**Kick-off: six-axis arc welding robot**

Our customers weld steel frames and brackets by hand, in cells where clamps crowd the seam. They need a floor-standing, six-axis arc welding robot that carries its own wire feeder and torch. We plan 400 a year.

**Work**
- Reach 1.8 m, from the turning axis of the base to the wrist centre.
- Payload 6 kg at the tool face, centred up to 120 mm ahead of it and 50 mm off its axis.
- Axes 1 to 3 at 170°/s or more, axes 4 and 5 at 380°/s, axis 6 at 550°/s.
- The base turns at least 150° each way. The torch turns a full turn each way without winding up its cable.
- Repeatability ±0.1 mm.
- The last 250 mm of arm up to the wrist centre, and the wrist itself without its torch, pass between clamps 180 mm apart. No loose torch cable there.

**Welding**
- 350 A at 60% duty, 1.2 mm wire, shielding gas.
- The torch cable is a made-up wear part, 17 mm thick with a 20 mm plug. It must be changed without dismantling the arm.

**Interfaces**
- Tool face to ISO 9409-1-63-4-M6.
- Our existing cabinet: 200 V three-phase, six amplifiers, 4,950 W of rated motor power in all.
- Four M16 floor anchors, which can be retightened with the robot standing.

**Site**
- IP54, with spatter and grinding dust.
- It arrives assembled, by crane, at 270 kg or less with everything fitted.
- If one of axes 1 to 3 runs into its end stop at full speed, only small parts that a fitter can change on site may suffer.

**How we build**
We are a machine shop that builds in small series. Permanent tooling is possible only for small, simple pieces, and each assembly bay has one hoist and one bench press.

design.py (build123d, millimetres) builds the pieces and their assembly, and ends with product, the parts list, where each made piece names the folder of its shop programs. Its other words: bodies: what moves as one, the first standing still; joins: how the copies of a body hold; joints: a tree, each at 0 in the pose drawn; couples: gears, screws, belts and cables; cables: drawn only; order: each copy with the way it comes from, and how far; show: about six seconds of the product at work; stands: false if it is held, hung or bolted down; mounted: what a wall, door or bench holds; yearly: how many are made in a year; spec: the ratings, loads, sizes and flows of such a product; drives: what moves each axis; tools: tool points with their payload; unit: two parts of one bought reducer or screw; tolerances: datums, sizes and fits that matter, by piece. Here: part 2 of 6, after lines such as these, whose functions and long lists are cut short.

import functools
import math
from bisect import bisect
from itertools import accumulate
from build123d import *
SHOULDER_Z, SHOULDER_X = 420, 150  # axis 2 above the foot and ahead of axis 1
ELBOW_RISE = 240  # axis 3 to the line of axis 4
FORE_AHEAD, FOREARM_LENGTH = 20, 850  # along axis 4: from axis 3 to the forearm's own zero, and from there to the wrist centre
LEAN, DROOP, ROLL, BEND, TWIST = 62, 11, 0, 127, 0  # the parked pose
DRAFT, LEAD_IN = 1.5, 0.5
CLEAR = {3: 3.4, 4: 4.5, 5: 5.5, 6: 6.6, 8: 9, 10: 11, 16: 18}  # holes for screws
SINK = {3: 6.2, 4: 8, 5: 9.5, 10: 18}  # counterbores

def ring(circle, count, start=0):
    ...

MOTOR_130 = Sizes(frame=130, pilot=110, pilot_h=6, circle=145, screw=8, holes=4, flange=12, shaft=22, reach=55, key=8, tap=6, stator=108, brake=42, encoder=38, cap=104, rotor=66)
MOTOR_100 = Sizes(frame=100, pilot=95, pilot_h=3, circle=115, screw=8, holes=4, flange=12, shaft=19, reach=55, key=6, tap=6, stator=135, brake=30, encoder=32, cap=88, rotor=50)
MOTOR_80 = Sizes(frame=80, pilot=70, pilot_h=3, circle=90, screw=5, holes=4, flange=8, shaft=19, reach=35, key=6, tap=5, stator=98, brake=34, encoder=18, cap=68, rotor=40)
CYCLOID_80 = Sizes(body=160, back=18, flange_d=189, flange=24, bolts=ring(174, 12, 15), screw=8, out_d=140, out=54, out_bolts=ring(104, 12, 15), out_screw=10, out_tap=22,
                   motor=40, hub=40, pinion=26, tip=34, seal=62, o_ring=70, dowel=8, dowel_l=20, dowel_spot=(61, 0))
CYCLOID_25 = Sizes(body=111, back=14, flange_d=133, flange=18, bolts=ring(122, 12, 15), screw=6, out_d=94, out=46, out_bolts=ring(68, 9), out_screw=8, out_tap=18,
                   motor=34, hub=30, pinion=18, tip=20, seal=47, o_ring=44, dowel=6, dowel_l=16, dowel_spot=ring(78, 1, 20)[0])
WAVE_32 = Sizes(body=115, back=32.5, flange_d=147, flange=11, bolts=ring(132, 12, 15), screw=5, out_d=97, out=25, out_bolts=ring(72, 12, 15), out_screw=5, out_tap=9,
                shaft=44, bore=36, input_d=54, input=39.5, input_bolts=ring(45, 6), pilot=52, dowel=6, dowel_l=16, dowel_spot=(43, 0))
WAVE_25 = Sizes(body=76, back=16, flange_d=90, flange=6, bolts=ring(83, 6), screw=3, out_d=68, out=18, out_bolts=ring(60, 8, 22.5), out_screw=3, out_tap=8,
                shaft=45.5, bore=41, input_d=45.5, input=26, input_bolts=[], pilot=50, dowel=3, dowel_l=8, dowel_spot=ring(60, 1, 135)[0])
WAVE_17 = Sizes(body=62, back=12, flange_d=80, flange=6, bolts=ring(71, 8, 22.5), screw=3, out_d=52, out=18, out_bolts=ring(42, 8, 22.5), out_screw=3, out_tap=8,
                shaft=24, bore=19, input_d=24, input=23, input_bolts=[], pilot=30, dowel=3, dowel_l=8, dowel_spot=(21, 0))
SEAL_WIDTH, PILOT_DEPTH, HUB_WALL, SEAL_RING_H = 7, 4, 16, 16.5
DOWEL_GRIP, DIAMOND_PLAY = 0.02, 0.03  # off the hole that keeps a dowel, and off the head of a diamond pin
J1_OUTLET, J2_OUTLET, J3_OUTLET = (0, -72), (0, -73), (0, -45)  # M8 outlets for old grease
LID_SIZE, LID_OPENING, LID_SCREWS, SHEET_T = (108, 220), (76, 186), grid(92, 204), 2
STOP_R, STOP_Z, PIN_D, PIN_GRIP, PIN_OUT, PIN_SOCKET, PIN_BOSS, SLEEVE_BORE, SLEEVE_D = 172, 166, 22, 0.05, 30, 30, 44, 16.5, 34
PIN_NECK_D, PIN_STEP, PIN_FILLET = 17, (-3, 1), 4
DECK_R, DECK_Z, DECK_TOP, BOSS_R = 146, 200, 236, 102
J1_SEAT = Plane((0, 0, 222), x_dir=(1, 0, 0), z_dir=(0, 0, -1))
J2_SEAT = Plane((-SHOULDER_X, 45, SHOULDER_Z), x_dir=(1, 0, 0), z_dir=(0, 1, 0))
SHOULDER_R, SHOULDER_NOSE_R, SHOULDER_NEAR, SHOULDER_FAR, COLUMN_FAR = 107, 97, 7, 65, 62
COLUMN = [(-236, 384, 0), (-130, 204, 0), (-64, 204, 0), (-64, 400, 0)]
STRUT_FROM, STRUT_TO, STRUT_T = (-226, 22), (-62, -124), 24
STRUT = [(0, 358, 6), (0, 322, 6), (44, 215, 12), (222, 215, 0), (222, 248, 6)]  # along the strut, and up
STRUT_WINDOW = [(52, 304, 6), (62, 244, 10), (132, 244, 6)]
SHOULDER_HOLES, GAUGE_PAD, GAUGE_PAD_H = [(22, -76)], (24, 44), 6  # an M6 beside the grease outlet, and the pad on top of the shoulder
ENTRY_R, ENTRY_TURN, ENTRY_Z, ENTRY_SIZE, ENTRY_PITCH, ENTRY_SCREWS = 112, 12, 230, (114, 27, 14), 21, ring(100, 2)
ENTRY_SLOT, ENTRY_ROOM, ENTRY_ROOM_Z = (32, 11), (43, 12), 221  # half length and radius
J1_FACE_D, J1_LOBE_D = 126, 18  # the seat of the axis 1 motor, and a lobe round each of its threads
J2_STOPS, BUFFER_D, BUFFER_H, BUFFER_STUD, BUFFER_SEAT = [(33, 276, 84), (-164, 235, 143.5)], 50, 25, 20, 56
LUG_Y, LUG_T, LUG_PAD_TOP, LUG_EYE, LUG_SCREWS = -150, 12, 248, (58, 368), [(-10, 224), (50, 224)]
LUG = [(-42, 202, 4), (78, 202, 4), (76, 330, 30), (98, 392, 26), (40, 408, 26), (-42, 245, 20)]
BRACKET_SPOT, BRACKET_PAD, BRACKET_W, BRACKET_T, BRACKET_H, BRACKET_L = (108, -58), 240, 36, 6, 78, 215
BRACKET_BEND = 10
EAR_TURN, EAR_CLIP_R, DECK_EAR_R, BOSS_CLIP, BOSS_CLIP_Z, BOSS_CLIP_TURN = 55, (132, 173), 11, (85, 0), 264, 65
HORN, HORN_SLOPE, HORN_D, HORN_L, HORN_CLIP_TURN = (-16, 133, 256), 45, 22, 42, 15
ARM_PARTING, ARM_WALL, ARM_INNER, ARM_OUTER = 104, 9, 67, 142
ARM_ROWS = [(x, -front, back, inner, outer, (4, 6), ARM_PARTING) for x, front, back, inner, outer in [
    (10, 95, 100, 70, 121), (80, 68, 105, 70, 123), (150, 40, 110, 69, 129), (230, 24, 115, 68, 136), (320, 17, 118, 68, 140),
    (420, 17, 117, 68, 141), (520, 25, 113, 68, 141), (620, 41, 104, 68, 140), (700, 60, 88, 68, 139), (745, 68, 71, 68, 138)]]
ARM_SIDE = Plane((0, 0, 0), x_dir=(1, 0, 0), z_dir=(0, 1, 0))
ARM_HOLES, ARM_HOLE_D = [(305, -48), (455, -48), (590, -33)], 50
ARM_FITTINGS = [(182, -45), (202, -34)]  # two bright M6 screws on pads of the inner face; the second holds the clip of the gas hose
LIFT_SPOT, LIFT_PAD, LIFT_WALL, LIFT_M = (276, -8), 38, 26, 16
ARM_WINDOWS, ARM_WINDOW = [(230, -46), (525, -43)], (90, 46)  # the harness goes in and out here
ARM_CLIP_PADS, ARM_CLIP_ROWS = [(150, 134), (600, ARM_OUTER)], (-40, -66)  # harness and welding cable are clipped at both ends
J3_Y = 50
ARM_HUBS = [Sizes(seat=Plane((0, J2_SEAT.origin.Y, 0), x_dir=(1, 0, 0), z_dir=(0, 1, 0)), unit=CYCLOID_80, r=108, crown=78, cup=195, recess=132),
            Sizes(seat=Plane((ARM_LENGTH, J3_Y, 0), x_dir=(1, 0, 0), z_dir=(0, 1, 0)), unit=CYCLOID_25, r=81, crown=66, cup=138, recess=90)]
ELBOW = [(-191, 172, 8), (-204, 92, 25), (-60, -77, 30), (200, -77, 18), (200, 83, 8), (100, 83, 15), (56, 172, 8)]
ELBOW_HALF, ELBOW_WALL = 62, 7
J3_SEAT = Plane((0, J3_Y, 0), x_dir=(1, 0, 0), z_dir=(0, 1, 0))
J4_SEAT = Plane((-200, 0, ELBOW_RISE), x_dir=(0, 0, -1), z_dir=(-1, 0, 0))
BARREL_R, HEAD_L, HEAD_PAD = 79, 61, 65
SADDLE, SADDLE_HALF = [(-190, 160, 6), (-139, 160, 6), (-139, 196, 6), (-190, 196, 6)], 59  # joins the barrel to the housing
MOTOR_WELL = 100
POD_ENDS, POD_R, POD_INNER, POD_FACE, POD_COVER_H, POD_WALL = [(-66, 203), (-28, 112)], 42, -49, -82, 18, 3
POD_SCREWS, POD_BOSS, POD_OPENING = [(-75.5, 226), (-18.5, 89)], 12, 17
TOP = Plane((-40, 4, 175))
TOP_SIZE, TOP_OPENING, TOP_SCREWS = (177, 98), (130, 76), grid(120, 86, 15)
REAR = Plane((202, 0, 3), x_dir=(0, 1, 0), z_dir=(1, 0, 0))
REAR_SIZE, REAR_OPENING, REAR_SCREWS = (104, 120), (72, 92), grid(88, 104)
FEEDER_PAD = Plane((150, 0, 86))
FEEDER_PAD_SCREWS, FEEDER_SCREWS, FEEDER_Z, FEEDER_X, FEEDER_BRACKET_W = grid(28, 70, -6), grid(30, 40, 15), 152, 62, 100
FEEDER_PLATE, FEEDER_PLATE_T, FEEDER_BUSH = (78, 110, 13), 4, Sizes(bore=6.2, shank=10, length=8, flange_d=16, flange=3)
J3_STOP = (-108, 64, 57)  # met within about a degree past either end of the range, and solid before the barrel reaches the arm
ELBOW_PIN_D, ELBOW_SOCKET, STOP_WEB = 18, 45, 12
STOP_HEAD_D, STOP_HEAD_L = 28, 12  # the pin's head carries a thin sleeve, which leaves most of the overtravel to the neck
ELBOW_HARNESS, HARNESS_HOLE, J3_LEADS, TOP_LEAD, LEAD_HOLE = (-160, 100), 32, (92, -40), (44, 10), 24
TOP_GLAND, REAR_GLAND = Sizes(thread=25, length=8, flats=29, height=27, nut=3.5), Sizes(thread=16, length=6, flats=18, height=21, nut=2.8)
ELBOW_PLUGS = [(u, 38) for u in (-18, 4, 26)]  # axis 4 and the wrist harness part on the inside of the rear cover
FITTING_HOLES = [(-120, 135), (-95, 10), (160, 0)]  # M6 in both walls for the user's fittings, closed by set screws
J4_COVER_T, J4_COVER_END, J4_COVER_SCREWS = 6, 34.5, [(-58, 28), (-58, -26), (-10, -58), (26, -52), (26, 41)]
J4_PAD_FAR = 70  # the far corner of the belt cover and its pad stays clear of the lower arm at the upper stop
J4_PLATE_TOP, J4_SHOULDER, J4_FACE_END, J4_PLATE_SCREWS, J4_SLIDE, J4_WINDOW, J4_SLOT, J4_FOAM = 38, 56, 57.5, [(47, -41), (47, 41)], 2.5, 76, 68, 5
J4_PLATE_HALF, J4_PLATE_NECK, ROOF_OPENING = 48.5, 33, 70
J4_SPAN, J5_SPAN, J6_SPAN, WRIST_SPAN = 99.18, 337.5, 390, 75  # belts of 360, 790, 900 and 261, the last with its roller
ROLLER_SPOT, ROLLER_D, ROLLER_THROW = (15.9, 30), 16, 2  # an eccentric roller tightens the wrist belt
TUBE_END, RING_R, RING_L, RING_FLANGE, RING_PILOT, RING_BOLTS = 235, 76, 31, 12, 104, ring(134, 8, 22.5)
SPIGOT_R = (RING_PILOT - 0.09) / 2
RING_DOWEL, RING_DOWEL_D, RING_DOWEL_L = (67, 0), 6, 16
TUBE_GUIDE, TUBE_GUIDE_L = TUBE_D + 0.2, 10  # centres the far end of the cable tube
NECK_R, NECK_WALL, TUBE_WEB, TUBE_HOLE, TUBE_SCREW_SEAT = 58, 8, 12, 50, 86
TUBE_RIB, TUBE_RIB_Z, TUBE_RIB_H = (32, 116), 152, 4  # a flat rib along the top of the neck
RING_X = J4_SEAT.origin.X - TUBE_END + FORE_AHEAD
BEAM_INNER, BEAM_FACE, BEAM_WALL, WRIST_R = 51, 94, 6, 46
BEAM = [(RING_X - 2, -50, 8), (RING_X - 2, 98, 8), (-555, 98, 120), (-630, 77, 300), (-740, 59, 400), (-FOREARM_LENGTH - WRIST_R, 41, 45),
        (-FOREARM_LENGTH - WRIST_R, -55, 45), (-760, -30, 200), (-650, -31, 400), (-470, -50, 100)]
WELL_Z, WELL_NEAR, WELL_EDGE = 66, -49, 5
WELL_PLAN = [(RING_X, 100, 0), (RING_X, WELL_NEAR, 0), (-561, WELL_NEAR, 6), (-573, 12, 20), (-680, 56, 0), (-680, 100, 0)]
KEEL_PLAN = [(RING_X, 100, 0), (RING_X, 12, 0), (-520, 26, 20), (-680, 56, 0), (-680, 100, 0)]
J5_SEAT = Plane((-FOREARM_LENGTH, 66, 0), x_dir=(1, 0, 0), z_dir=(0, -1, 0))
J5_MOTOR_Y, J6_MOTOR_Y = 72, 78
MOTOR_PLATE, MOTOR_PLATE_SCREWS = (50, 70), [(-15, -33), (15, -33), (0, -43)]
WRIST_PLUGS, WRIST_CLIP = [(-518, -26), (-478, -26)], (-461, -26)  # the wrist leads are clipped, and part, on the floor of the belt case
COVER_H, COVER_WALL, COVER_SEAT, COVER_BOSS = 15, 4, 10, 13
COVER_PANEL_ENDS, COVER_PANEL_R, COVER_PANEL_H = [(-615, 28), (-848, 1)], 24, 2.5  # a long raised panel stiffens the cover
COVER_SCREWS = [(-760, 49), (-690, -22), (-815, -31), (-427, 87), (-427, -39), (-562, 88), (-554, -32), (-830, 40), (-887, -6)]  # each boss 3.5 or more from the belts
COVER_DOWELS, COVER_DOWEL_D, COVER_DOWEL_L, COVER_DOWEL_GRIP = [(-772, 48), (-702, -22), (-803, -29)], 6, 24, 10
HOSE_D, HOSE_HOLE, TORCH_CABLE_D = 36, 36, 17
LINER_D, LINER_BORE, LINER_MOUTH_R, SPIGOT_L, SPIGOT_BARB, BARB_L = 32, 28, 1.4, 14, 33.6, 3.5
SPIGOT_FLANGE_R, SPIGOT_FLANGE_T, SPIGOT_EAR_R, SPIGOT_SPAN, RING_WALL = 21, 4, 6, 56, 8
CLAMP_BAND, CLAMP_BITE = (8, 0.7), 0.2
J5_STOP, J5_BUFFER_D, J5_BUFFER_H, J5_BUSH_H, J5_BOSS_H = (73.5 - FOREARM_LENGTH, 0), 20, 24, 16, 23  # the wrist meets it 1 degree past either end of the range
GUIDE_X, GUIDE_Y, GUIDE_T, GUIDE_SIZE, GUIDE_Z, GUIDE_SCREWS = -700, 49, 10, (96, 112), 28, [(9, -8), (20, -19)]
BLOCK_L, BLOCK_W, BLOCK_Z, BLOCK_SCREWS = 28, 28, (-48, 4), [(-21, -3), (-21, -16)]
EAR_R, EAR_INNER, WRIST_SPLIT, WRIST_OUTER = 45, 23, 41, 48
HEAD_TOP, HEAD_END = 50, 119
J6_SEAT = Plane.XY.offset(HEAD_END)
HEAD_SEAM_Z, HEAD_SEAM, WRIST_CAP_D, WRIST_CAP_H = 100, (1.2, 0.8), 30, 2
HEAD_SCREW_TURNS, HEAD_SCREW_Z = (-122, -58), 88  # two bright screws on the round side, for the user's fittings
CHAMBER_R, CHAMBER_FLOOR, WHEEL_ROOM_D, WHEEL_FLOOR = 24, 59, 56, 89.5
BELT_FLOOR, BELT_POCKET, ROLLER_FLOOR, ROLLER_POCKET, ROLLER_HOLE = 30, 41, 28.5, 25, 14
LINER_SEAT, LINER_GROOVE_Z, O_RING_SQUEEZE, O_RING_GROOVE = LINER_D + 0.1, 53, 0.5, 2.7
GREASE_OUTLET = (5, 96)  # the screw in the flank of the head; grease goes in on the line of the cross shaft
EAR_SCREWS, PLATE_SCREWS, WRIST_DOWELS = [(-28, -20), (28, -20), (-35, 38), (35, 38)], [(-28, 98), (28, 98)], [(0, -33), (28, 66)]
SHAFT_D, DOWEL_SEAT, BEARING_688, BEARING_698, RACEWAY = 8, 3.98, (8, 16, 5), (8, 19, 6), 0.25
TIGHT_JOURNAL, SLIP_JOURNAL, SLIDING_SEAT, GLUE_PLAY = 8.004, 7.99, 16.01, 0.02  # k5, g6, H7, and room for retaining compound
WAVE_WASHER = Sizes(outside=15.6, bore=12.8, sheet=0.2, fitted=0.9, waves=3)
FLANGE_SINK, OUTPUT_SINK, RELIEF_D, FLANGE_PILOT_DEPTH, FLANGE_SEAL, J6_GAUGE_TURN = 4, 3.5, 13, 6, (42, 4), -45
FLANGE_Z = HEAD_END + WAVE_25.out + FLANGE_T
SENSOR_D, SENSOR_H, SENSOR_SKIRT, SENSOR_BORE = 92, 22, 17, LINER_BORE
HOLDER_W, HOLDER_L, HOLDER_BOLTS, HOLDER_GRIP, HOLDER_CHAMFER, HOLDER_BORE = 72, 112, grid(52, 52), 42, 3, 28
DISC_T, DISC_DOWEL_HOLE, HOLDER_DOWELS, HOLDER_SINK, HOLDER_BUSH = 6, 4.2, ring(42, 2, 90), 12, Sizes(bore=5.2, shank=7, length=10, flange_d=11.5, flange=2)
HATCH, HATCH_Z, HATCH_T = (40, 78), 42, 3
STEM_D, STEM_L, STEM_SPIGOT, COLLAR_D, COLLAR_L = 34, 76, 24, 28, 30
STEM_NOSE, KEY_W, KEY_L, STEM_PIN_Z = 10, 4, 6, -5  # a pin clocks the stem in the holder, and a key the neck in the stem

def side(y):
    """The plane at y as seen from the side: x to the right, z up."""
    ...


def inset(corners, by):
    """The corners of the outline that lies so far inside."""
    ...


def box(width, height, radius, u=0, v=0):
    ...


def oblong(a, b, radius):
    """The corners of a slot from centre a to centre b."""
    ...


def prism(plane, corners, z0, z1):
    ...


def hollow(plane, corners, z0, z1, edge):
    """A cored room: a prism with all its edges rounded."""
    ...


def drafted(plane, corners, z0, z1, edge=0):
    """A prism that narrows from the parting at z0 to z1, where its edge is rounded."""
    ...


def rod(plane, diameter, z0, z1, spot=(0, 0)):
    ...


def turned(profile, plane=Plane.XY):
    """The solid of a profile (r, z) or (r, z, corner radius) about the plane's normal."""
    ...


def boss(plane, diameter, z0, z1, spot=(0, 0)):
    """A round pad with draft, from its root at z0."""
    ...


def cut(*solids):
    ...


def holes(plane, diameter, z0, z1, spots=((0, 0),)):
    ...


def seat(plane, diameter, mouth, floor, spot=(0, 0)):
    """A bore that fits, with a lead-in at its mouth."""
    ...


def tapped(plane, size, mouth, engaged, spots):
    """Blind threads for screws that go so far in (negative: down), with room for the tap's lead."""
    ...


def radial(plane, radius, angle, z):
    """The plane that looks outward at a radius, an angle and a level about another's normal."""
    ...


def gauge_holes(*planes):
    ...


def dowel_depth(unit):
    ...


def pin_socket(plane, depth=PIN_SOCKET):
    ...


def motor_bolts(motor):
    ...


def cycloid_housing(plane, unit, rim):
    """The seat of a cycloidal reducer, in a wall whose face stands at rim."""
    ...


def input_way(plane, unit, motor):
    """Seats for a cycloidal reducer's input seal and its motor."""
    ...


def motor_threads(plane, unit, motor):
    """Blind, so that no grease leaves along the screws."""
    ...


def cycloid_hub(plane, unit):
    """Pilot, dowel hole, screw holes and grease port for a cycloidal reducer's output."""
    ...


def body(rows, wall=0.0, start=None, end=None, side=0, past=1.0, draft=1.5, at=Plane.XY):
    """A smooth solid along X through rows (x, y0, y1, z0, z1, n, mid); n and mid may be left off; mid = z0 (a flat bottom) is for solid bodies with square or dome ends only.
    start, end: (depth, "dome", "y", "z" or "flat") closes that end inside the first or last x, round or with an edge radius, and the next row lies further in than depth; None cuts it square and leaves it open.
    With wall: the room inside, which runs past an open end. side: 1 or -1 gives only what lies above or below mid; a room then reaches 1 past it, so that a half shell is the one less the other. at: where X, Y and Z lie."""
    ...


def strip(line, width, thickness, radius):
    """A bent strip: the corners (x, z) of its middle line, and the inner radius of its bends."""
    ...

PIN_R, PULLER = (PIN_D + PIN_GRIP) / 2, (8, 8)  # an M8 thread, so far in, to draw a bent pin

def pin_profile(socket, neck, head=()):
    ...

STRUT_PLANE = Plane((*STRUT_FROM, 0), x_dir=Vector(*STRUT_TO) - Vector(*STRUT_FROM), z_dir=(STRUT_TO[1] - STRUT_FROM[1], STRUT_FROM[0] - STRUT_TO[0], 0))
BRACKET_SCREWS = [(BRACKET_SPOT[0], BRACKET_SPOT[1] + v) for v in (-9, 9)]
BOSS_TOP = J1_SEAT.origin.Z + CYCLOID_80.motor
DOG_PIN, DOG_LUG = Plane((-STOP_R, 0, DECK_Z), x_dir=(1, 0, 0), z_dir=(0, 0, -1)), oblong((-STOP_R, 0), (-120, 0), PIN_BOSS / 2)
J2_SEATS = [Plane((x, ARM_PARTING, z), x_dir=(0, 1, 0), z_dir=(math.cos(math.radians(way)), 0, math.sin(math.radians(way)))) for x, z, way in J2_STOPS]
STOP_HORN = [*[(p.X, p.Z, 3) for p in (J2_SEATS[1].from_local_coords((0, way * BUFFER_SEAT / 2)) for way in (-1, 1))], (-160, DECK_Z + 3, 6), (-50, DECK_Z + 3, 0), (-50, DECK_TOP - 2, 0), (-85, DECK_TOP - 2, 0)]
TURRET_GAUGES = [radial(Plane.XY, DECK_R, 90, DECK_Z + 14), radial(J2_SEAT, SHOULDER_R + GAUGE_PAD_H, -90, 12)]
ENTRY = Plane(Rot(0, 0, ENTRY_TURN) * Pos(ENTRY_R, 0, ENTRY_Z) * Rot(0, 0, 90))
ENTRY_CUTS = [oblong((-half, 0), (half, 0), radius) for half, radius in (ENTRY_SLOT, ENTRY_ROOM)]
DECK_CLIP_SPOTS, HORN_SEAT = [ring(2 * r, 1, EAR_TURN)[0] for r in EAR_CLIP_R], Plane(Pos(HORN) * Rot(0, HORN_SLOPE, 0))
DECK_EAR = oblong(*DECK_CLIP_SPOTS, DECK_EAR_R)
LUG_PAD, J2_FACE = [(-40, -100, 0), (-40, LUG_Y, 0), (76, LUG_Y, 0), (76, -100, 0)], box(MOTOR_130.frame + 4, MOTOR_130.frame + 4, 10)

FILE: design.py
@functools.cache
def turret_skin():
    near, far = SHOULDER_NEAR - J2_SEAT.origin.Y, SHOULDER_FAR - J2_SEAT.origin.Y
    with BuildPart() as skin:
        add(turned([(0, DECK_Z), (DECK_R, DECK_Z), (DECK_R - 1, DECK_TOP, 6), (BOSS_R + 1, DECK_TOP, 4), (BOSS_R, BOSS_TOP - 3, 6), (0, BOSS_TOP - 3)]))
        add([rod(Plane.XY, J1_FACE_D - 2, BOSS_TOP - 6, BOSS_TOP), *[rod(Plane.XY, J1_LOBE_D, BOSS_TOP - 6, BOSS_TOP, spot) for spot in motor_bolts(MOTOR_100)]])
        cut(drafted(ENTRY, box(ENTRY_SIZE[0] + 5, ENTRY_SIZE[1] + 5, 6), BOSS_TOP - ENTRY_Z, 0))
        add(turned([(0, near), (SHOULDER_NOSE_R - 1, near, 5), (SHOULDER_NOSE_R + 4, 3, 4), (SHOULDER_R, 8, 4), (SHOULDER_R, far), (0, far)], J2_SEAT))
        add(prism(J2_SEAT, J2_FACE, -CYCLOID_80.motor, near + 1))
        column = prism(side(0), COLUMN, -COLUMN_FAR, -SHOULDER_NEAR - 7)
        add(column.fillet(7, [e for e in column.edges() if e.bounding_box().size.Y < 1 and 210 < e.center().Z < 380]))
        strut = prism(STRUT_PLANE, STRUT, -STRUT_T, 0)
        strut = strut.fillet(4, [e for e in strut.edges() if abs(abs(STRUT_PLANE.to_local_coords(e.center()).Z + STRUT_T / 2) - STRUT_T / 2) < 0.01])
        add(strut - prism(STRUT_PLANE, STRUT_WINDOW, -STRUT_T, 0))
        add(prism(Plane.XY, box(*GAUGE_PAD, 4, -SHOULDER_X, SHOULDER_FAR - GAUGE_PAD[1] / 2 - 1), SHOULDER_Z + SHOULDER_NOSE_R - 4, SHOULDER_Z + SHOULDER_R + GAUGE_PAD_H))
        add(drafted(Plane.XY, LUG_PAD, DECK_Z, LUG_PAD_TOP) + prism(Plane.XY, box(112, 4, 0, 18, LUG_Y + 2), DECK_Z, LUG_PAD_TOP))
        add(drafted(Plane.XY, DOG_LUG, DECK_Z, DECK_Z + PIN_SOCKET + 11, edge=4))
        add(drafted(Plane.XY, box(30, 40, 6, *BRACKET_SPOT), DECK_TOP - 6, BRACKET_PAD))
        add([boss(J2_SEATS[0], BUFFER_SEAT, DECK_TOP - J2_STOPS[0][1] - 10, 0), prism(side(ARM_PARTING), STOP_HORN, -BUFFER_SEAT / 2, BUFFER_SEAT / 2)])
        add([drafted(Plane.XY, DECK_EAR, DECK_Z, BRACKET_PAD), boss(HORN_SEAT, HORN_D, -HORN_L, 0), boss(Plane.XY, 18, BOSS_TOP - 6, BOSS_CLIP_Z, BOSS_CLIP)])
    return skin.part


def make_turret():
    unit = CYCLOID_80
    with BuildPart() as turret:
        add(turret_skin())
        cycloid_housing(J1_SEAT, unit, J1_SEAT.origin.Z - DECK_Z)
        seat(J1_SEAT, MOTOR_100.pilot, -unit.back - 2, -unit.motor)
        cycloid_housing(J2_SEAT, unit, SHOULDER_FAR - J2_SEAT.origin.Y)
        input_way(J2_SEAT, unit, MOTOR_130)
        for plane, motor, outlet in ((J1_SEAT, MOTOR_100, J1_OUTLET), (J2_SEAT, MOTOR_130, J2_OUTLET)):
            motor_threads(plane, unit, motor)
            holes(plane, 8, -unit.motor, -unit.back - 2, [outlet])
        cut(*[prism(ENTRY, corners, DECK_Z - ENTRY_Z, top - ENTRY_Z) for corners, top in zip(ENTRY_CUTS, (ENTRY_Z, ENTRY_ROOM_Z))])
        holes(ENTRY, 5, 0, ENTRY_ROOM_Z - ENTRY_Z, ENTRY_SCREWS)
        pin_socket(DOG_PIN)
        gauge_holes(*TURRET_GAUGES)
        tapped(J2_SEAT, 6, SHOULDER_NEAR - J2_SEAT.origin.Y, 7, SHOULDER_HOLES)
        tapped(Plane.XY, 6, BRACKET_PAD, -12, BRACKET_SCREWS + DECK_CLIP_SPOTS)
        tapped(HORN_SEAT, 6, 0, -9, [(0, 0)])
        tapped(Plane.XY, 6, BOSS_CLIP_Z, -9, [BOSS_CLIP])
        tapped(side(LUG_Y), 10, 0, -18, LUG_SCREWS)
        for plane in J2_SEATS:
            tapped(plane, 10, 0, -BUFFER_STUD, [(0, 0)])
    return turret.part


SEAL_RING_R = MOTOR_100.pilot / 2 + 0.04
SEAL_RING_PROFILE = [(CYCLOID_80.hub / 2 + 5, -SEAL_RING_H), (SEAL_RING_R - 1, -SEAL_RING_H), (SEAL_RING_R, 2 - SEAL_RING_H), (SEAL_RING_R, 0), (CYCLOID_80.seal / 2 + LEAD_IN, 0), (CYCLOID_80.seal / 2, -LEAD_IN),
                     (CYCLOID_80.seal / 2, -SEAL_WIDTH), (CYCLOID_80.hub / 2 + 5, -SEAL_WIDTH)]


def make_seal_ring():
    """Carries the axis 1 input seal in the motor's pilot bore"""
    with BuildPart() as carrier:
        add(turned(SEAL_RING_PROFILE))
    return carrier.part


def make_lifting_lug():
    with BuildPart() as lug:
        add(prism(Plane.XY, LUG, 0, LUG_T))
        holes(Plane.XY, CLEAR[10], 0, LUG_T, LUG_SCREWS)
        holes(Plane.XY, 18, 0, LUG_T, [LUG_EYE])
    return lug.part


BRACKET_LINE = [(-12, BRACKET_T / 2), (28, BRACKET_T / 2), (28, BRACKET_H - BRACKET_T / 2), (BRACKET_L + 14, BRACKET_H - BRACKET_T / 2)]
SADDLE_SCREWS = [(BRACKET_L, 0), (70, 0)]


def make_conduit_bracket():
    with BuildPart() as bracket:
        add(strip(BRACKET_LINE, BRACKET_W, BRACKET_T, BRACKET_BEND))
        holes(Plane.XY, CLEAR[6], 0, BRACKET_T, [(u - BRACKET_SPOT[0], v - BRACKET_SPOT[1]) for u, v in BRACKET_SCREWS])
        holes(Plane.XY, 6, BRACKET_H - BRACKET_T, BRACKET_H, SADDLE_SCREWS)
    return bracket.part


# Lower arm

ARM_GAUGES = [radial(hub.seat, hub.r - 1, turn, ARM_INNER + 9 - hub.seat.origin.Y) for hub, turn in zip(ARM_HUBS, (-LEAN, 180 - LEAN - DROOP))]


def hub_levels(hub):
    return [y - hub.seat.origin.Y for y in (ARM_INNER, ARM_PARTING, ARM_OUTER)]


@functools.cache
def arm_skin():
    taper = math.tan(math.radians(DRAFT))
    with BuildPart() as skin:
        add(body(ARM_ROWS, at=ARM_SIDE))
        for hub in ARM_HUBS:
            near, parting, far = hub_levels(hub)
            add(turned([(0, near), (hub.r - (parting - near) * taper, near), (hub.r, parting), (hub.r - 24 * taper, parting + 24, 14), (hub.crown, far), (0, far)], hub.seat))
        add([drafted(side(0), oblong(*[(x, z) for z in ARM_CLIP_ROWS], 11), 12 - y, -y) for x, y in ARM_CLIP_PADS])
        add(boss(side(ARM_OUTER), LIFT_PAD, 22, 0, LIFT_SPOT))
        add([boss(side(ARM_INNER), 15, -5, 0, spot) for spot in ARM_FITTINGS])
    return skin.part


@functools.cache
def arm_room():
    """The core, with the holes through which it is held."""
    rows = [(118, -41, 107, 70, 126), *ARM_ROWS[2:8], (662, -45, 96, 68, 139)]
    rows = [(*row[:5], (3.5, 5), ARM_PARTING) for row in rows]
    with BuildPart() as room:
        add(body(rows, ARM_WALL + 1, start=(18, "flat"), end=(18, "flat"), at=ARM_SIDE))
        cut(boss(side(ARM_OUTER), LIFT_PAD - 4, 0, LIFT_WALL, LIFT_SPOT))
        add([boss(side(0), ARM_HOLE_D - 2, -ARM_PARTING + 6, -48, spot) for spot in ARM_HOLES])
        add([drafted(side(0), oblong((u - (ARM_WINDOW[0] - ARM_WINDOW[1]) / 2, v), (u + (ARM_WINDOW[0] - ARM_WINDOW[1]) / 2, v), ARM_WINDOW[1] / 2), -ARM_PARTING - 6, -160) for u, v in ARM_WINDOWS])
    return room.part


def make_lower_arm():
    with BuildPart() as arm:
        add(arm_skin())
        cut(arm_room())
        for hub in ARM_HUBS:
            near, _, far = hub_levels(hub)
            holes(hub.seat, hub.cup, near, hub.unit.out - PILOT_DEPTH)
            holes(hub.seat, hub.recess, hub.unit.out + HUB_WALL, far)
            cycloid_hub(hub.seat, hub.unit)
        holes(side(0), 6, -ARM_OUTER, -ARM_PARTING, [(x, z) for x, _ in ARM_CLIP_PADS for z in ARM_CLIP_ROWS])
        holes(side(ARM_INNER), 6, 0, -ARM_WALL - 6, ARM_FITTINGS)
        holes(side(ARM_OUTER), LIFT_M, 0, LIFT_WALL, [LIFT_SPOT])
        gauge_holes(*ARM_GAUGES)
    return arm.part


# Elbow

def j4_pad(end, radius=0):
    """The pad behind the barrel, down to end: down, and to the near side."""
    return [(end, 49, radius), (end, -J4_PAD_FAR + (end + 10) * 0.175, radius), (-10, -J4_PAD_FAR, 40), (-74, -42, 40), (-74, 49, 28)]


J3_PIN = Plane(J3_STOP, x_dir=(1, 0, 0), z_dir=(0, 1, 0))
ELBOW_GAUGES = [radial(J3_SEAT, -ELBOW[2][1] - 1, 90, -6), radial(J4_SEAT, BARREL_R, 180, -12)]
TOP_PAD, REAR_PAD, FEEDER_SEAT = box(TOP_SIZE[0] - 16, TOP_SIZE[1] - 2, 6.5, 9), box(REAR_SIZE[0] + 2, REAR_SIZE[1] + 2, 8), box(64, 96, 8)
REAR_CHAMFER = 1  # cast onto the rear pad, whose edge no set-up reaches


@functools.cache
def elbow_skin():
    with BuildPart() as skin:
        add([drafted(side(0), ELBOW, 0, way * ELBOW_HALF, edge=5) for way in (1, -1)])
        add(turned([(0, 0), (BARREL_R, 0), (BARREL_R, -HEAD_L, 5), (0, -HEAD_L)], J4_SEAT))
        add(drafted(side(0), box(54, 100, 10, -168, ELBOW_RISE - 6), 0, -POD_FACE, edge=6))
        add([drafted(side(0), SADDLE, 0, way * SADDLE_HALF, edge=3) for way in (1, -1)])
        add([prism(J4_SEAT, j4_pad(70), 1 - HEAD_PAD, -HEAD_L + 6), prism(J4_SEAT, j4_pad(J4_FACE_END), -HEAD_PAD, 1 - HEAD_PAD)])
        add(drafted(side(0), oblong(*POD_ENDS, POD_R), -POD_INNER, -POD_FACE))
        add([prism(plane, corners, -6, 0) for plane, corners in ((TOP, TOP_PAD), (REAR, REAR_PAD), (FEEDER_PAD, FEEDER_SEAT))])
        chamfer(skin.faces().sort_by(Axis.X)[-1].edges(), REAR_CHAMFER)
        add(boss(J3_PIN, PIN_BOSS, -4, 0))
    return skin.part


@functools.cache
def elbow_room():
    """The hollow of the housing and its openings"""
    inner = ELBOW_HALF - ELBOW_WALL
    with BuildPart() as room:
        add(hollow(side(0), inset(ELBOW, ELBOW_WALL + 1), -inner, inner, 4))
        cut(rod(J3_SEAT, CYCLOID_25.flange_d + 18, -CYCLOID_25.motor, 20), prism(J3_SEAT, box(MOTOR_WELL + 14, MOTOR_WELL + 14, 18), -130, -CYCLOID_25.motor + 8))
        cut(rod(J4_SEAT, 2 * BARREL_R, 0, -34), rod(J3_PIN, PIN_BOSS, 0, -2 * ELBOW_HALF))
        cut(prism(side(0), oblong(J3_STOP[::2], (0, 0), STOP_WEB / 2), -ELBOW_HALF, ELBOW_HALF))
        cut(prism(REAR, box(120, 150, 0), -15, 0), prism(FEEDER_PAD, box(64, 120, 0), -19, 0), prism(TOP, box(190, 120, 0, 20), -15, 0))
        add([prism(TOP, corners, -30, 3) for corners in (box(*TOP_OPENING, 6), box(48, ROOF_OPENING, 4, -76, -TOP.origin.Y))])
        add(prism(J4_SEAT, oblong((0, 0), (94, 0), J4_SLOT / 2), -HEAD_PAD - 6, -30) + rod(J4_SEAT, J4_WINDOW, -HEAD_PAD - 6, -30))
        add(prism(REAR, box(*REAR_OPENING, 10), -25, 6))
        add(prism(side(0), oblong(*POD_ENDS, POD_OPENING), -POD_INNER + 7, -POD_FACE + 6))
        add(prism(side(0), oblong(*POD_ENDS, POD_OPENING), inner - 5, inner + 5) & prism(TOP, box(400, 400, 0), -120, -15))
    return room.part


def make_elbow_housing():
    unit = CYCLOID_25
    with BuildPart() as elbow:
        add(elbow_skin())
        cut(elbow_room())
        cut(prism(J3_SEAT, box(MOTOR_WELL, MOTOR_WELL, 12), -130, -unit.motor))
        cycloid_housing(J3_SEAT, unit, ELBOW_HALF - J3_Y)
        input_way(J3_SEAT, unit, MOTOR_80)
        motor_threads(J3_SEAT, unit, MOTOR_80)
        holes(J3_SEAT, 8, -unit.motor, -unit.back - 2, [J3_OUTLET])
        seat(J4_SEAT, WAVE_32.body, 0, -WAVE_32.back - 1.5)
        tapped(J4_SEAT, 5, 0, -9, WAVE_32.bolts)
        tapped(J4_SEAT, 5, -HEAD_PAD, 8, J4_COVER_SCREWS)
        tapped(J4_SEAT, 6, -HEAD_PAD, 13, J4_PLATE_SCREWS)
        tapped(side(POD_FACE), 4, 0, -8, POD_SCREWS)
        pin_socket(J3_PIN, ELBOW_SOCKET)
        gauge_holes(*ELBOW_GAUGES)
        holes(side(0), HARNESS_HOLE, -ELBOW_HALF, -40, [ELBOW_HARNESS])
        holes(side(0), LEAD_HOLE, 40, ELBOW_HALF, [J3_LEADS])
        holes(side(0), 6, -ELBOW_HALF, ELBOW_HALF, FITTING_HOLES)
        tapped(TOP, 4, 0, -8, TOP_SCREWS)
        tapped(REAR, 4, 0, -8, REAR_SCREWS)
        tapped(FEEDER_PAD, 6, 0, -12, FEEDER_PAD_SCREWS)
    return elbow.part


STOP_HEAD_Z = PIN_OUT - STOP_HEAD_L
ELBOW_PIN_PROFILE = pin_profile(ELBOW_SOCKET, ELBOW_PIN_D, [(ELBOW_PIN_D / 2, STOP_HEAD_Z - (STOP_HEAD_D - ELBOW_PIN_D) / 2, PIN_FILLET), (STOP_HEAD_D / 2, STOP_HEAD_Z)])


def make_elbow_stop_pin():
    with BuildPart() as pin:
        add(turned(ELBOW_PIN_PROFILE))
        tapped(Plane.XY, PULLER[0], PIN_OUT, -PULLER[1], [(0, 0)])
    return pin.part


def make_pod_cover():
    with BuildPart() as cover:
        add(drafted(Plane.XY, oblong(*POD_ENDS, POD_R - 2), 0, POD_COVER_H, edge=7))
        cut(drafted(Plane.XY, oblong(*POD_ENDS, POD_R - 2 - POD_WALL), 0, POD_COVER_H - POD_WALL, edge=4))
        add([boss(Plane.XY, POD_BOSS, POD_COVER_H - POD_WALL, 0, spot) for spot in POD_SCREWS])
        cut(*[boss(Plane.XY, 7.6, POD_COVER_H, POD_WALL + 1, spot) for spot in POD_SCREWS])
        holes(Plane.XY, CLEAR[4], 0, POD_WALL + 1, POD_SCREWS)
    return cover.part


def make_top_cover():
    with BuildPart() as cover:
        add(prism(Plane.XY, box(*TOP_SIZE, 5), 0, SHEET_T))
        holes(Plane.XY, CLEAR[4], 0, SHEET_T, TOP_SCREWS)
        holes(Plane.XY, TOP_GLAND.thread + 0.3, 0, SHEET_T, [TOP_LEAD])
    return cover.part


def make_rear_cover():
    with BuildPart() as cover:
        add(prism(Plane.XY, box(*REAR_SIZE, 7), 0, SHEET_T))
        holes(Plane.XY, CLEAR[4], 0, SHEET_T, REAR_SCREWS + ELBOW_PLUGS)
        holes(Plane.XY, REAR_GLAND.thread + 0.3, 0, SHEET_T)
    return cover.part


FEEDER_RISE = FEEDER_Z - FEEDER_PLATE_T - FEEDER_PAD.origin.Z
FEEDER_LINE = [(-30, BRACKET_T / 2), (36, BRACKET_T / 2), (36, FEEDER_RISE - BRACKET_T / 2), (104, FEEDER_RISE - BRACKET_T / 2)]
FEEDER_SPOTS = [(u + FEEDER_X, v) for u, v in FEEDER_SCREWS]


def make_feeder_bracket():
    with BuildPart() as bracket:
        add(strip(FEEDER_LINE, FEEDER_BRACKET_W, BRACKET_T, BRACKET_BEND))
        holes(Plane.XY, CLEAR[6], 0, BRACKET_T, FEEDER_PAD_SCREWS)
        holes(Plane.XY, FEEDER_BUSH.shank, FEEDER_RISE - BRACKET_T, FEEDER_RISE, FEEDER_SPOTS)
    return bracket.part


FEEDER_PLATE_PLAN = box(*FEEDER_PLATE[:2], 6, FEEDER_PLATE[2])


def make_feeder_insulator():
    with BuildPart() as plate:
        add(prism(Plane.XY, FEEDER_PLATE_PLAN, -FEEDER_PLATE_T, 0))
        holes(Plane.XY, FEEDER_BUSH.shank, -FEEDER_PLATE_T, 0, FEEDER_SCREWS)
    return plate.part


# Forearm

TUBE_SKIN = [(0, 2), (BARREL_R, 2), (BARREL_R, 84, 6), (67, 88, 5), (66, 99, 6), (NECK_R, 105, 14), (NECK_R, TUBE_END - RING_FLANGE - 9, 12), (NECK_R + 2, TUBE_END - RING_FLANGE - 4), (NECK_R + 2, TUBE_END - RING_FLANGE),
             (RING_R, TUBE_END - RING_FLANGE), (RING_R, TUBE_END), (0, TUBE_END)]
TUBE_ROOM = [(0, WAVE_32.out + TUBE_WEB + 4), (BARREL_R - NECK_WALL, WAVE_32.out + TUBE_WEB + 4, 6), (BARREL_R - NECK_WALL, 78, 6), (NECK_R - NECK_WALL - 2, 98, 10), (NECK_R - NECK_WALL - 2, TUBE_END + 30), (0, TUBE_END + 30)]
TUBE_GAUGE = radial(Plane.XY, BARREL_R, 180, WAVE_32.out + 6)


def tube_rib():
    return drafted(Plane.YZ, box(*TUBE_RIB, 8, 0, TUBE_RIB_Z), NECK_WALL / 2 - NECK_R, -NECK_R - TUBE_RIB_H, edge=3)


def make_forearm_tube():
    unit = WAVE_32
    with BuildPart() as tube:
        add([turned(TUBE_SKIN), tube_rib()])
        add(turned([(0, TUBE_END), (SPIGOT_R, TUBE_END), (SPIGOT_R, TUBE_END + PILOT_DEPTH - LEAD_IN), (SPIGOT_R - LEAD_IN, TUBE_END + PILOT_DEPTH), (0, TUBE_END + PILOT_DEPTH)]))
        cut(turned(TUBE_ROOM))
        holes(Plane.XY, unit.flange_d + 2, 2, unit.out - PILOT_DEPTH)
        seat(Plane.XY, unit.out_d, unit.out - PILOT_DEPTH, unit.out)
        seat(Plane.XY, TUBE_GUIDE, unit.out, 60)
        holes(Plane.XY, TUBE_HOLE, unit.out + TUBE_GUIDE_L, 60)
        holes(Plane.XY, unit.dowel, unit.out, unit.out + dowel_depth(unit), [unit.dowel_spot])
        holes(Plane.XY, RING_DOWEL_D, TUBE_END - RING_DOWEL_L / 2 - 1, TUBE_END, [RING_DOWEL])
        gauge_holes(TUBE_GAUGE)
        holes(Plane.XY, TUBE_SCREW_SEAT, unit.out + TUBE_WEB + 2, 60)
        holes(Plane.XY, CLEAR[5], unit.out, 60, unit.out_bolts)
        holes(Plane.XY, CLEAR[6], TUBE_END - RING_FLANGE, TUBE_END, RING_BOLTS)
    return tube.part


RING = Plane((RING_X, 0, 0), x_dir=(0, 0, -1), z_dir=(-1, 0, 0))
J5_MOTOR_X, J6_MOTOR_X = (-FOREARM_LENGTH + math.sqrt(span ** 2 - WELL_Z ** 2) for span in (J5_SPAN, J6_SPAN))
GUIDE_PAD = box(BLOCK_L + 4, 30, 4, GUIDE_X - BLOCK_L / 2, -9)
MOTOR_PADS = [(J5_MOTOR_X, J5_MOTOR_Y), (J6_MOTOR_X, J6_MOTOR_Y)]
RING_SPIGOT_SCREWS = ring(SPIGOT_SPAN, 2, 90)
CASE_FLOOR, FOREARM_GAUGE = side(BEAM_INNER + BEAM_WALL), radial(J5_SEAT, WRIST_R - 3, BEND, -6)


@functools.cache
def forearm_skin():
    with BuildPart() as skin:
        add(drafted(side(0), BEAM, -BEAM_FACE, -BEAM_INNER, edge=4))
        shadow = drafted(side(0), inset(BEAM, 0.6), -BEAM_FACE + 1, -WELL_NEAR + 10)
        well = (shadow & prism(Plane.XY, WELL_PLAN, 0, 110) & drafted(side(0), box(400, 90, 0, -550, WELL_Z + 14), -BEAM_FACE, -WELL_NEAR + 10)).solid()
        rims = [e for e in well.edges() if e.center().Y < 25 and e.bounding_box().size.Z < 12 and e.center().X < RING_X - 20]
        add(well.fillet(WELL_EDGE, rims))
        add(shadow & prism(Plane.XY, KEEL_PLAN, -70, 0) & drafted(side(0), box(400, 60, 0, -550, -50), -BEAM_FACE, 0))
        add(turned([(0, 0), (RING_R, 0), (RING_R - 1, RING_L, 9), (0, RING_L)], RING))
        add(drafted(side(0), GUIDE_PAD, -BEAM_INNER - 2, -GUIDE_Y))
    return skin.part

@functools.cache
def forearm_room():
    """The belt case, the motor well and the way from the tube"""
    with BuildPart() as room:
        add(hollow(side(0), inset(BEAM, BEAM_WALL + 0.5), -BEAM_FACE - 8, -BEAM_INNER - BEAM_WALL, 3))
        cut(prism(RING, box(240, 240, 0), 0, 22), rod(J5_SEAT, 2 * WRIST_R + 6, -WAVE_17.back + 1, 20))
        cut(*[prism(side(0), oblong(*pair, COVER_BOSS / 2), -BEAM_FACE - 9, -BEAM_INNER) for pair in zip(COVER_SCREWS, COVER_DOWELS)])
        cut(*[rod(side(0), COVER_BOSS, -BEAM_FACE - 9, -BEAM_INNER, spot) for spot in COVER_SCREWS[3:]])
        cut(*[prism(side(0), box(44, 28, 4, x, WELL_Z - 36), -y, -BEAM_INNER) for x, y in MOTOR_PADS])
        cut(rod(side(BEAM_INNER), 18, 0, -J5_BOSS_H, J5_STOP))
        add(prism(side(0), box(111, 44, 3, (J5_MOTOR_X + J6_MOTOR_X) / 2, WELL_Z), -BEAM_FACE, -WELL_NEAR - 5))
        add(turned([(0, -6), (NECK_R - NECK_WALL - 2, -6), (NECK_R - NECK_WALL - 2, RING_L - RING_WALL, 4), (HOSE_HOLE / 2, RING_L - RING_WALL), (HOSE_HOLE / 2, RING_L + 6), (0, RING_L + 6)], RING))
        add(prism(RING, box(32, 38, 4, 3, -53), 6, RING_L - RING_WALL + 2) + prism(RING, box(32, 18, 4, 3, -66), 6, RING_L))
    return room.part


def make_forearm():
    unit = WAVE_17
    with BuildPart() as forearm:
        add(forearm_skin())
        cut(forearm_room())
        holes(J5_SEAT, unit.flange_d + 2, 0, 20)
        seat(J5_SEAT, unit.body, 0, -unit.back)
        tapped(J5_SEAT, 3, 0, -6, unit.bolts)
        seat(RING, RING_PILOT, 0, PILOT_DEPTH + 1)
        tapped(RING, 6, 0, 13, RING_BOLTS)
        holes(RING, RING_DOWEL_D - DOWEL_GRIP, 0, RING_DOWEL_L / 2 + 1, [RING_DOWEL])
        tapped(side(BEAM_INNER), 8, 0, -14, [J5_STOP])
        tapped(CASE_FLOOR, 4, 0, 7, WRIST_PLUGS)
        tapped(CASE_FLOOR, 6, 0, 9, [WRIST_CLIP])
        holes(RING, 4, RING_L - RING_WALL, RING_L, RING_SPIGOT_SCREWS)
        gauge_holes(FOREARM_GAUGE)
        tapped(side(BEAM_FACE), 5, 0, 15, COVER_SCREWS)
        holes(side(BEAM_FACE), COVER_DOWEL_D - DOWEL_GRIP, 0, COVER_DOWEL_GRIP + 1, COVER_DOWELS)
        for x, y in MOTOR_PADS:
            tapped(side(y), 4, 0, 7, [(x + u, WELL_Z + v) for u, v in MOTOR_PLATE_SCREWS])
        holes(side(GUIDE_Y), 4, 0, -10, [(GUIDE_X + u, v) for u, v in BLOCK_SCREWS])
    return forearm.part


@functools.cache
def cover_skin():
    with BuildPart() as skin:
        add(drafted(side(0), BEAM, -BEAM_FACE, -BEAM_FACE - COVER_H, edge=6))
        add(drafted(side(BEAM_FACE + COVER_H), oblong(*COVER_PANEL_ENDS, COVER_PANEL_R), 1, -COVER_PANEL_H, edge=2))
    return skin.part


@functools.cache
def cover_room():
    with BuildPart() as room:
        add(drafted(side(0), inset(BEAM, COVER_WALL + 1), -BEAM_FACE + 4, -BEAM_FACE - COVER_H + COVER_WALL, edge=2.2))
        add(drafted(side(BEAM_FACE + COVER_H - COVER_WALL), oblong(*COVER_PANEL_ENDS, COVER_PANEL_R - COVER_WALL), 1, -COVER_PANEL_H, edge=2))
        cut(*[drafted(side(0), oblong(*pair, COVER_BOSS / 2 + 0.5), -BEAM_FACE - COVER_H, -BEAM_FACE + 5) for pair in zip(COVER_SCREWS, COVER_DOWELS)])
        cut(*[boss(side(0), COVER_BOSS, -BEAM_FACE - COVER_H, -BEAM_FACE + 5, spot) for spot in COVER_SCREWS[3:]])
    return room.part


def make_forearm_cover():
    with BuildPart() as cover:
        add(cover_skin())
        cut(cover_room())
        holes(side(BEAM_FACE), CLEAR[5], 0, -COVER_H, COVER_SCREWS)
        holes(side(BEAM_FACE), SINK[5], -COVER_SEAT, -COVER_H, COVER_SCREWS)
        holes(side(BEAM_FACE), COVER_DOWEL_D, 0, -COVER_H, COVER_DOWELS)
    return cover.part


GUIDE_OUTLINE = [(0, -GUIDE_SIZE[1] / 2 + GUIDE_Z, 6), (GUIDE_SIZE[0], -GUIDE_SIZE[1] / 2 + GUIDE_Z, 22), (GUIDE_SIZE[0], GUIDE_SIZE[1] / 2 + GUIDE_Z, 42), (0, GUIDE_SIZE[1] / 2 + GUIDE_Z, 42)]
GUIDE_EYE = [(u, v, r if k else 38) for k, (u, v, r) in enumerate(inset(GUIDE_OUTLINE, 7))]


def make_hose_guide():
    with BuildPart() as guide:
        add(prism(Plane.XY, GUIDE_OUTLINE, 0, GUIDE_T))
        cut(prism(Plane.XY, GUIDE_EYE, 0, GUIDE_T))
        holes(Plane.XY, CLEAR[4], 0, GUIDE_T, GUIDE_SCREWS)
    return guide.part


BLOCK_OUTLINE = [(0, BLOCK_Z[0], 3), (BLOCK_W - 10, BLOCK_Z[0], 3), (BLOCK_W, BLOCK_Z[0] + 16, 3), (BLOCK_W, BLOCK_Z[1], 3), (0, BLOCK_Z[1], 0)]


def make_guide_block():
    with BuildPart() as block:
        add(prism(Plane.XY, BLOCK_OUTLINE, 0, BLOCK_L))
        tapped(Plane.XY, 4, 0, 10, GUIDE_SCREWS)
        holes(Plane.YZ, CLEAR[4], 0, BLOCK_W, [(v, -u) for u, v in BLOCK_SCREWS])
    return block.part


# Wrist

EAR = [(-EAR_R, -EAR_R, EAR_R), (EAR_R, -EAR_R, EAR_R), (EAR_R, HEAD_TOP, 0), (-EAR_R, HEAD_TOP, 0)]
WRIST_PLATE = [*EAR[:2], (EAR_R, HEAD_END - 8, 10), (-EAR_R, HEAD_END - 8, 10)]
HEAD_PLAN = [(-EAR_R, -EAR_R, EAR_R), (EAR_R, -EAR_R, EAR_R), (EAR_R, WRIST_SPLIT, 0), (-EAR_R, WRIST_SPLIT, 0)]
SEAM_FLOOR = inset([(u, v + 2 * (v > 0), r) for u, v, r in HEAD_PLAN], HEAD_SEAM[1])
CHAMBER = [(-CHAMBER_R, -CHAMBER_R, CHAMBER_R), (CHAMBER_R, -CHAMBER_R, CHAMBER_R), (CHAMBER_R, CHAMBER_R, 6.5), (-CHAMBER_R, CHAMBER_R, 6.5)]
HEAD_GAUGES, FLANK = [radial(side(0), EAR_R, -90, -30), radial(J6_SEAT, EAR_R, J6_GAUGE_TURN, -24)], Plane.YZ.offset(EAR_R)
HEAD_SCREW_SEATS = [radial(Plane.XY, EAR_R, turn, HEAD_SCREW_Z) for turn in HEAD_SCREW_TURNS]
ROLLER_SCREW = (ROLLER_SPOT[0], ROLLER_SPOT[1] + ROLLER_THROW)
SPIGOT_SCREWS, LINER_GROOVE_D = ring(SPIGOT_SPAN, 2), LINER_D + 4 - 2 * O_RING_SQUEEZE
GLUED_SEAT, FLOATING_DEPTH = BEARING_688[1] + GLUE_PLAY, BEARING_688[2] + WAVE_WASHER.fitted


def make_wrist_head():
    unit, seam = WAVE_25, (HEAD_SEAM_Z, HEAD_SEAM_Z + HEAD_SEAM[0])
    with BuildPart() as head:
        add(prism(Plane.XY, HEAD_PLAN, HEAD_TOP, HEAD_END))
        add(prism(side(0), EAR, -WRIST_SPLIT, -EAR_INNER))
        cut(prism(Plane.XY, box(3 * EAR_R, 3 * EAR_R, 0), *seam) - prism(Plane.XY, SEAM_FLOOR, *seam))
        seat(J6_SEAT, unit.body, 0, -unit.back - 1)
        holes(Plane.XY, WHEEL_ROOM_D, WHEEL_FLOOR, HEAD_END - unit.back)
        cut(prism(Plane.XY, CHAMBER, CHAMBER_FLOOR, HEAD_END - unit.back))
        holes(Plane.XY, LINER_SEAT, HEAD_TOP, CHAMBER_FLOOR)
        holes(Plane.XY, LINER_GROOVE_D, LINER_GROOVE_Z, LINER_GROOVE_Z + O_RING_GROOVE)
        tapped(Plane.XY, 4, HEAD_TOP, 8, SPIGOT_SCREWS)
        tapped(J6_SEAT, 3, 0, -6, unit.bolts)
        cut(prism(side(0), oblong((0, 0), (0, WRIST_SPAN), BELT_POCKET / 2), -WRIST_SPLIT, -BELT_FLOOR))
        holes(side(0), ROLLER_POCKET, -WRIST_SPLIT, -ROLLER_FLOOR, [ROLLER_SPOT])
        holes(side(0), ROLLER_HOLE, -ROLLER_FLOOR, -EAR_INNER, [ROLLER_SPOT])
        holes(side(0), 10, CHAMBER_R - 2, EAR_R, [(0, WRIST_SPAN)])
        holes(FLANK, 5, 0, WHEEL_ROOM_D / 2 - EAR_R - 2, [GREASE_OUTLET])
        gauge_holes(*HEAD_GAUGES)
        for plane in HEAD_SCREW_SEATS:
            tapped(plane, 5, 0, -8, [(0, 0)])
        seat(side(0), GLUED_SEAT, -BELT_FLOOR, -BELT_FLOOR + BEARING_688[2], (0, WRIST_SPAN))
        holes(side(0), 14, -BELT_FLOOR, -CHAMBER_R + 1, [(0, WRIST_SPAN)])
        holes(side(0), CLEAR[4], -WRIST_SPLIT, -EAR_INNER, EAR_SCREWS)
        holes(side(0), SINK[4], -EAR_INNER - 4, -EAR_INNER, EAR_SCREWS)
        tapped(side(WRIST_SPLIT), 4, 0, 7, PLATE_SCREWS)
        holes(side(WRIST_SPLIT), 4, 0, 7, WRIST_DOWELS)
    return head.part


def make_wrist_plate():
    unit, face, t = WAVE_17, side(WRIST_SPLIT), WRIST_OUTER - WRIST_SPLIT
    with BuildPart() as plate:
        add(prism(face, WRIST_PLATE, -t, 0))
        add(turned([(0, -t), (unit.pilot / 2 - 0.02, -t), (unit.pilot / 2 - 0.02, -t - 2 + LEAD_IN), (unit.pilot / 2 - 0.02 - LEAD_IN, -t - 2), (0, -t - 2)], face))
        add(rod(face, WRIST_CAP_D, -t, -t - WRIST_CAP_H, (0, WRIST_SPAN)))
        for spot in ((0, 0), (0, WRIST_SPAN)):
            seat(face, SLIDING_SEAT, 0, -FLOATING_DEPTH, spot)
        holes(face, RELIEF_D, 0, -t - 2)
        holes(face, CLEAR[3], 0, -t, unit.out_bolts)
        holes(face, SINK[3], 0, -OUTPUT_SINK, unit.out_bolts)
        holes(face, 4, 0, -t, EAR_SCREWS)
        holes(face, 3, 0, -t, [ROLLER_SCREW])
        holes(face, unit.dowel, -t, dowel_depth(unit) - t, [unit.dowel_spot])
        holes(face, DOWEL_SEAT, 0, -t, WRIST_DOWELS)
        holes(face, CLEAR[4], 0, -t, PLATE_SCREWS)
        holes(face, SINK[4], -3, -t, PLATE_SCREWS)
    return plate.part


LINER_L, SPIGOT_MOUTH = FLANGE_Z - FLANGE_PILOT_DEPTH - 0.2 - HEAD_TOP, -SPIGOT_FLANGE_T - SPIGOT_L
SPIGOT_BLANK_R, EAR_SLANT = SPIGOT_SPAN / 2 + SPIGOT_EAR_R + 0.5, math.acos((SPIGOT_FLANGE_R - SPIGOT_EAR_R) / (SPIGOT_SPAN / 2))
SPIGOT_FLANGE = [corner for way in (1, -1) for corner in ((way * SPIGOT_FLANGE_R / math.cos(EAR_SLANT), 0, SPIGOT_EAR_R), (0, way * SPIGOT_FLANGE_R / math.sin(EAR_SLANT), SPIGOT_FLANGE_R))]
BARB = [(LINER_D / 2 - 0.2, SPIGOT_MOUTH), (SPIGOT_BARB / 2, SPIGOT_MOUTH + BARB_L - 1), (SPIGOT_BARB / 2, SPIGOT_MOUTH + BARB_L), (LINER_D / 2, SPIGOT_MOUTH + BARB_L)]


def hose_end(length):
    """A barbed spigot under an oval flange, and a tube so long above it."""
    r, bore = LINER_D / 2, LINER_BORE / 2
    with BuildPart() as end:
        add(turned([(bore, SPIGOT_MOUTH, LINER_MOUTH_R), *BARB, (r, length - LEAD_IN), (r - LEAD_IN, length), (bore, length, LINER_MOUTH_R)]))
        add(prism(Plane.XY, SPIGOT_FLANGE, -SPIGOT_FLANGE_T, 0))
        holes(Plane.XY, LINER_BORE, -SPIGOT_FLANGE_T, 0)
        holes(Plane.XY, CLEAR[4], -SPIGOT_FLANGE_T, 0, SPIGOT_SCREWS)
    return end.part


def make_wrist_liner():
    """It takes the hose, closes the grease room and keeps the torch cable off the gears and off all earthed metal"""
    return hose_end(LINER_L)


def make_hose_spigot():
    """It takes the hose on the forearm, and lines the hole in the ring's wall"""
    return hose_end(RING_WALL)


def make_hose_cuff():
    """The end of the hose, stretched over the barb."""
    end = -SPIGOT_FLANGE_T - 0.5
    with BuildPart() as cuff:
        add(turned([(HOSE_D / 2, end), (HOSE_D / 2, SPIGOT_MOUTH), *[(r - CLAMP_BITE / 2, z) for r, z in (*BARB, (LINER_D / 2, end))]]))
    return cuff.part


def make_hose_clamp():
    (width, t), r = CLAMP_BAND, HOSE_D / 2 - CLAMP_BITE
    middle = (SPIGOT_MOUTH + BARB_L - SPIGOT_FLANGE_T) / 2
    with BuildPart() as clamp:
        add([rod(Plane.XY, 2 * (r + t), middle - width / 2, middle + width / 2), prism(Plane.XY, box(13, 8, 2, 0, -r - 3), middle - width / 2, middle + width / 2)])
        add(rod(Plane.YZ, 6.5, 0, 12, (-r - 3.5, middle)))  # the worm's head
        holes(Plane.XY, 2 * r, SPIGOT_MOUTH, 0)
    return clamp.part


# Torch: a swivel in the holder passes current, gas and wire to the copper tube of a bought neck, whose jacket is dead and draws the nozzle's heat

HOLDER_Z = SENSOR_H + DISC_T
STEM_Z = HOLDER_Z + HOLDER_L
NECK_Z = STEM_Z - STEM_SPIGOT
HATCH_RECESS = box(HATCH[0] + 0.6, HATCH[1] + 0.6, 5.3, 0, HATCH_Z)
HATCH_WINDOW = box(HATCH[0] - 8, HATCH[1] - 24, 6, 0, HATCH_Z)  # room for the cable's coupling
HOLDER_SCREWS = [(0, HOLDER_L - STEM_SPIGOT / 2 - 2), (0, HOLDER_L - STEM_SPIGOT - 14)]  # for stem and swivel
HOLDER_PLAN = [(way * u, way * v, 0) for way in (1, -1) for a, b in [(HOLDER_W / 2, HOLDER_W / 2 - HOLDER_CHAMFER)] for u, v in ((a, -b), (a, b), (b, a), (-b, a))]
HOLDER_SLOT, HOLDER_SLOT_DEPTH = oblong((HOLDER_BORE / 2 - 3, 0), (STEM_D / 2 + 0.5, 0), KEY_W / 2 + 0.01), 2.5 - STEM_PIN_Z
DOWEL_SLOT = oblong(*[(0, HOLDER_DOWELS[1][1] + v) for v in (-0.5, 0.5)], 2.01)
HATCH_SCREWS = [(0, HATCH_Z - HATCH[1] / 2 + 6), (0, HATCH_Z + HATCH[1] / 2 - 6)]
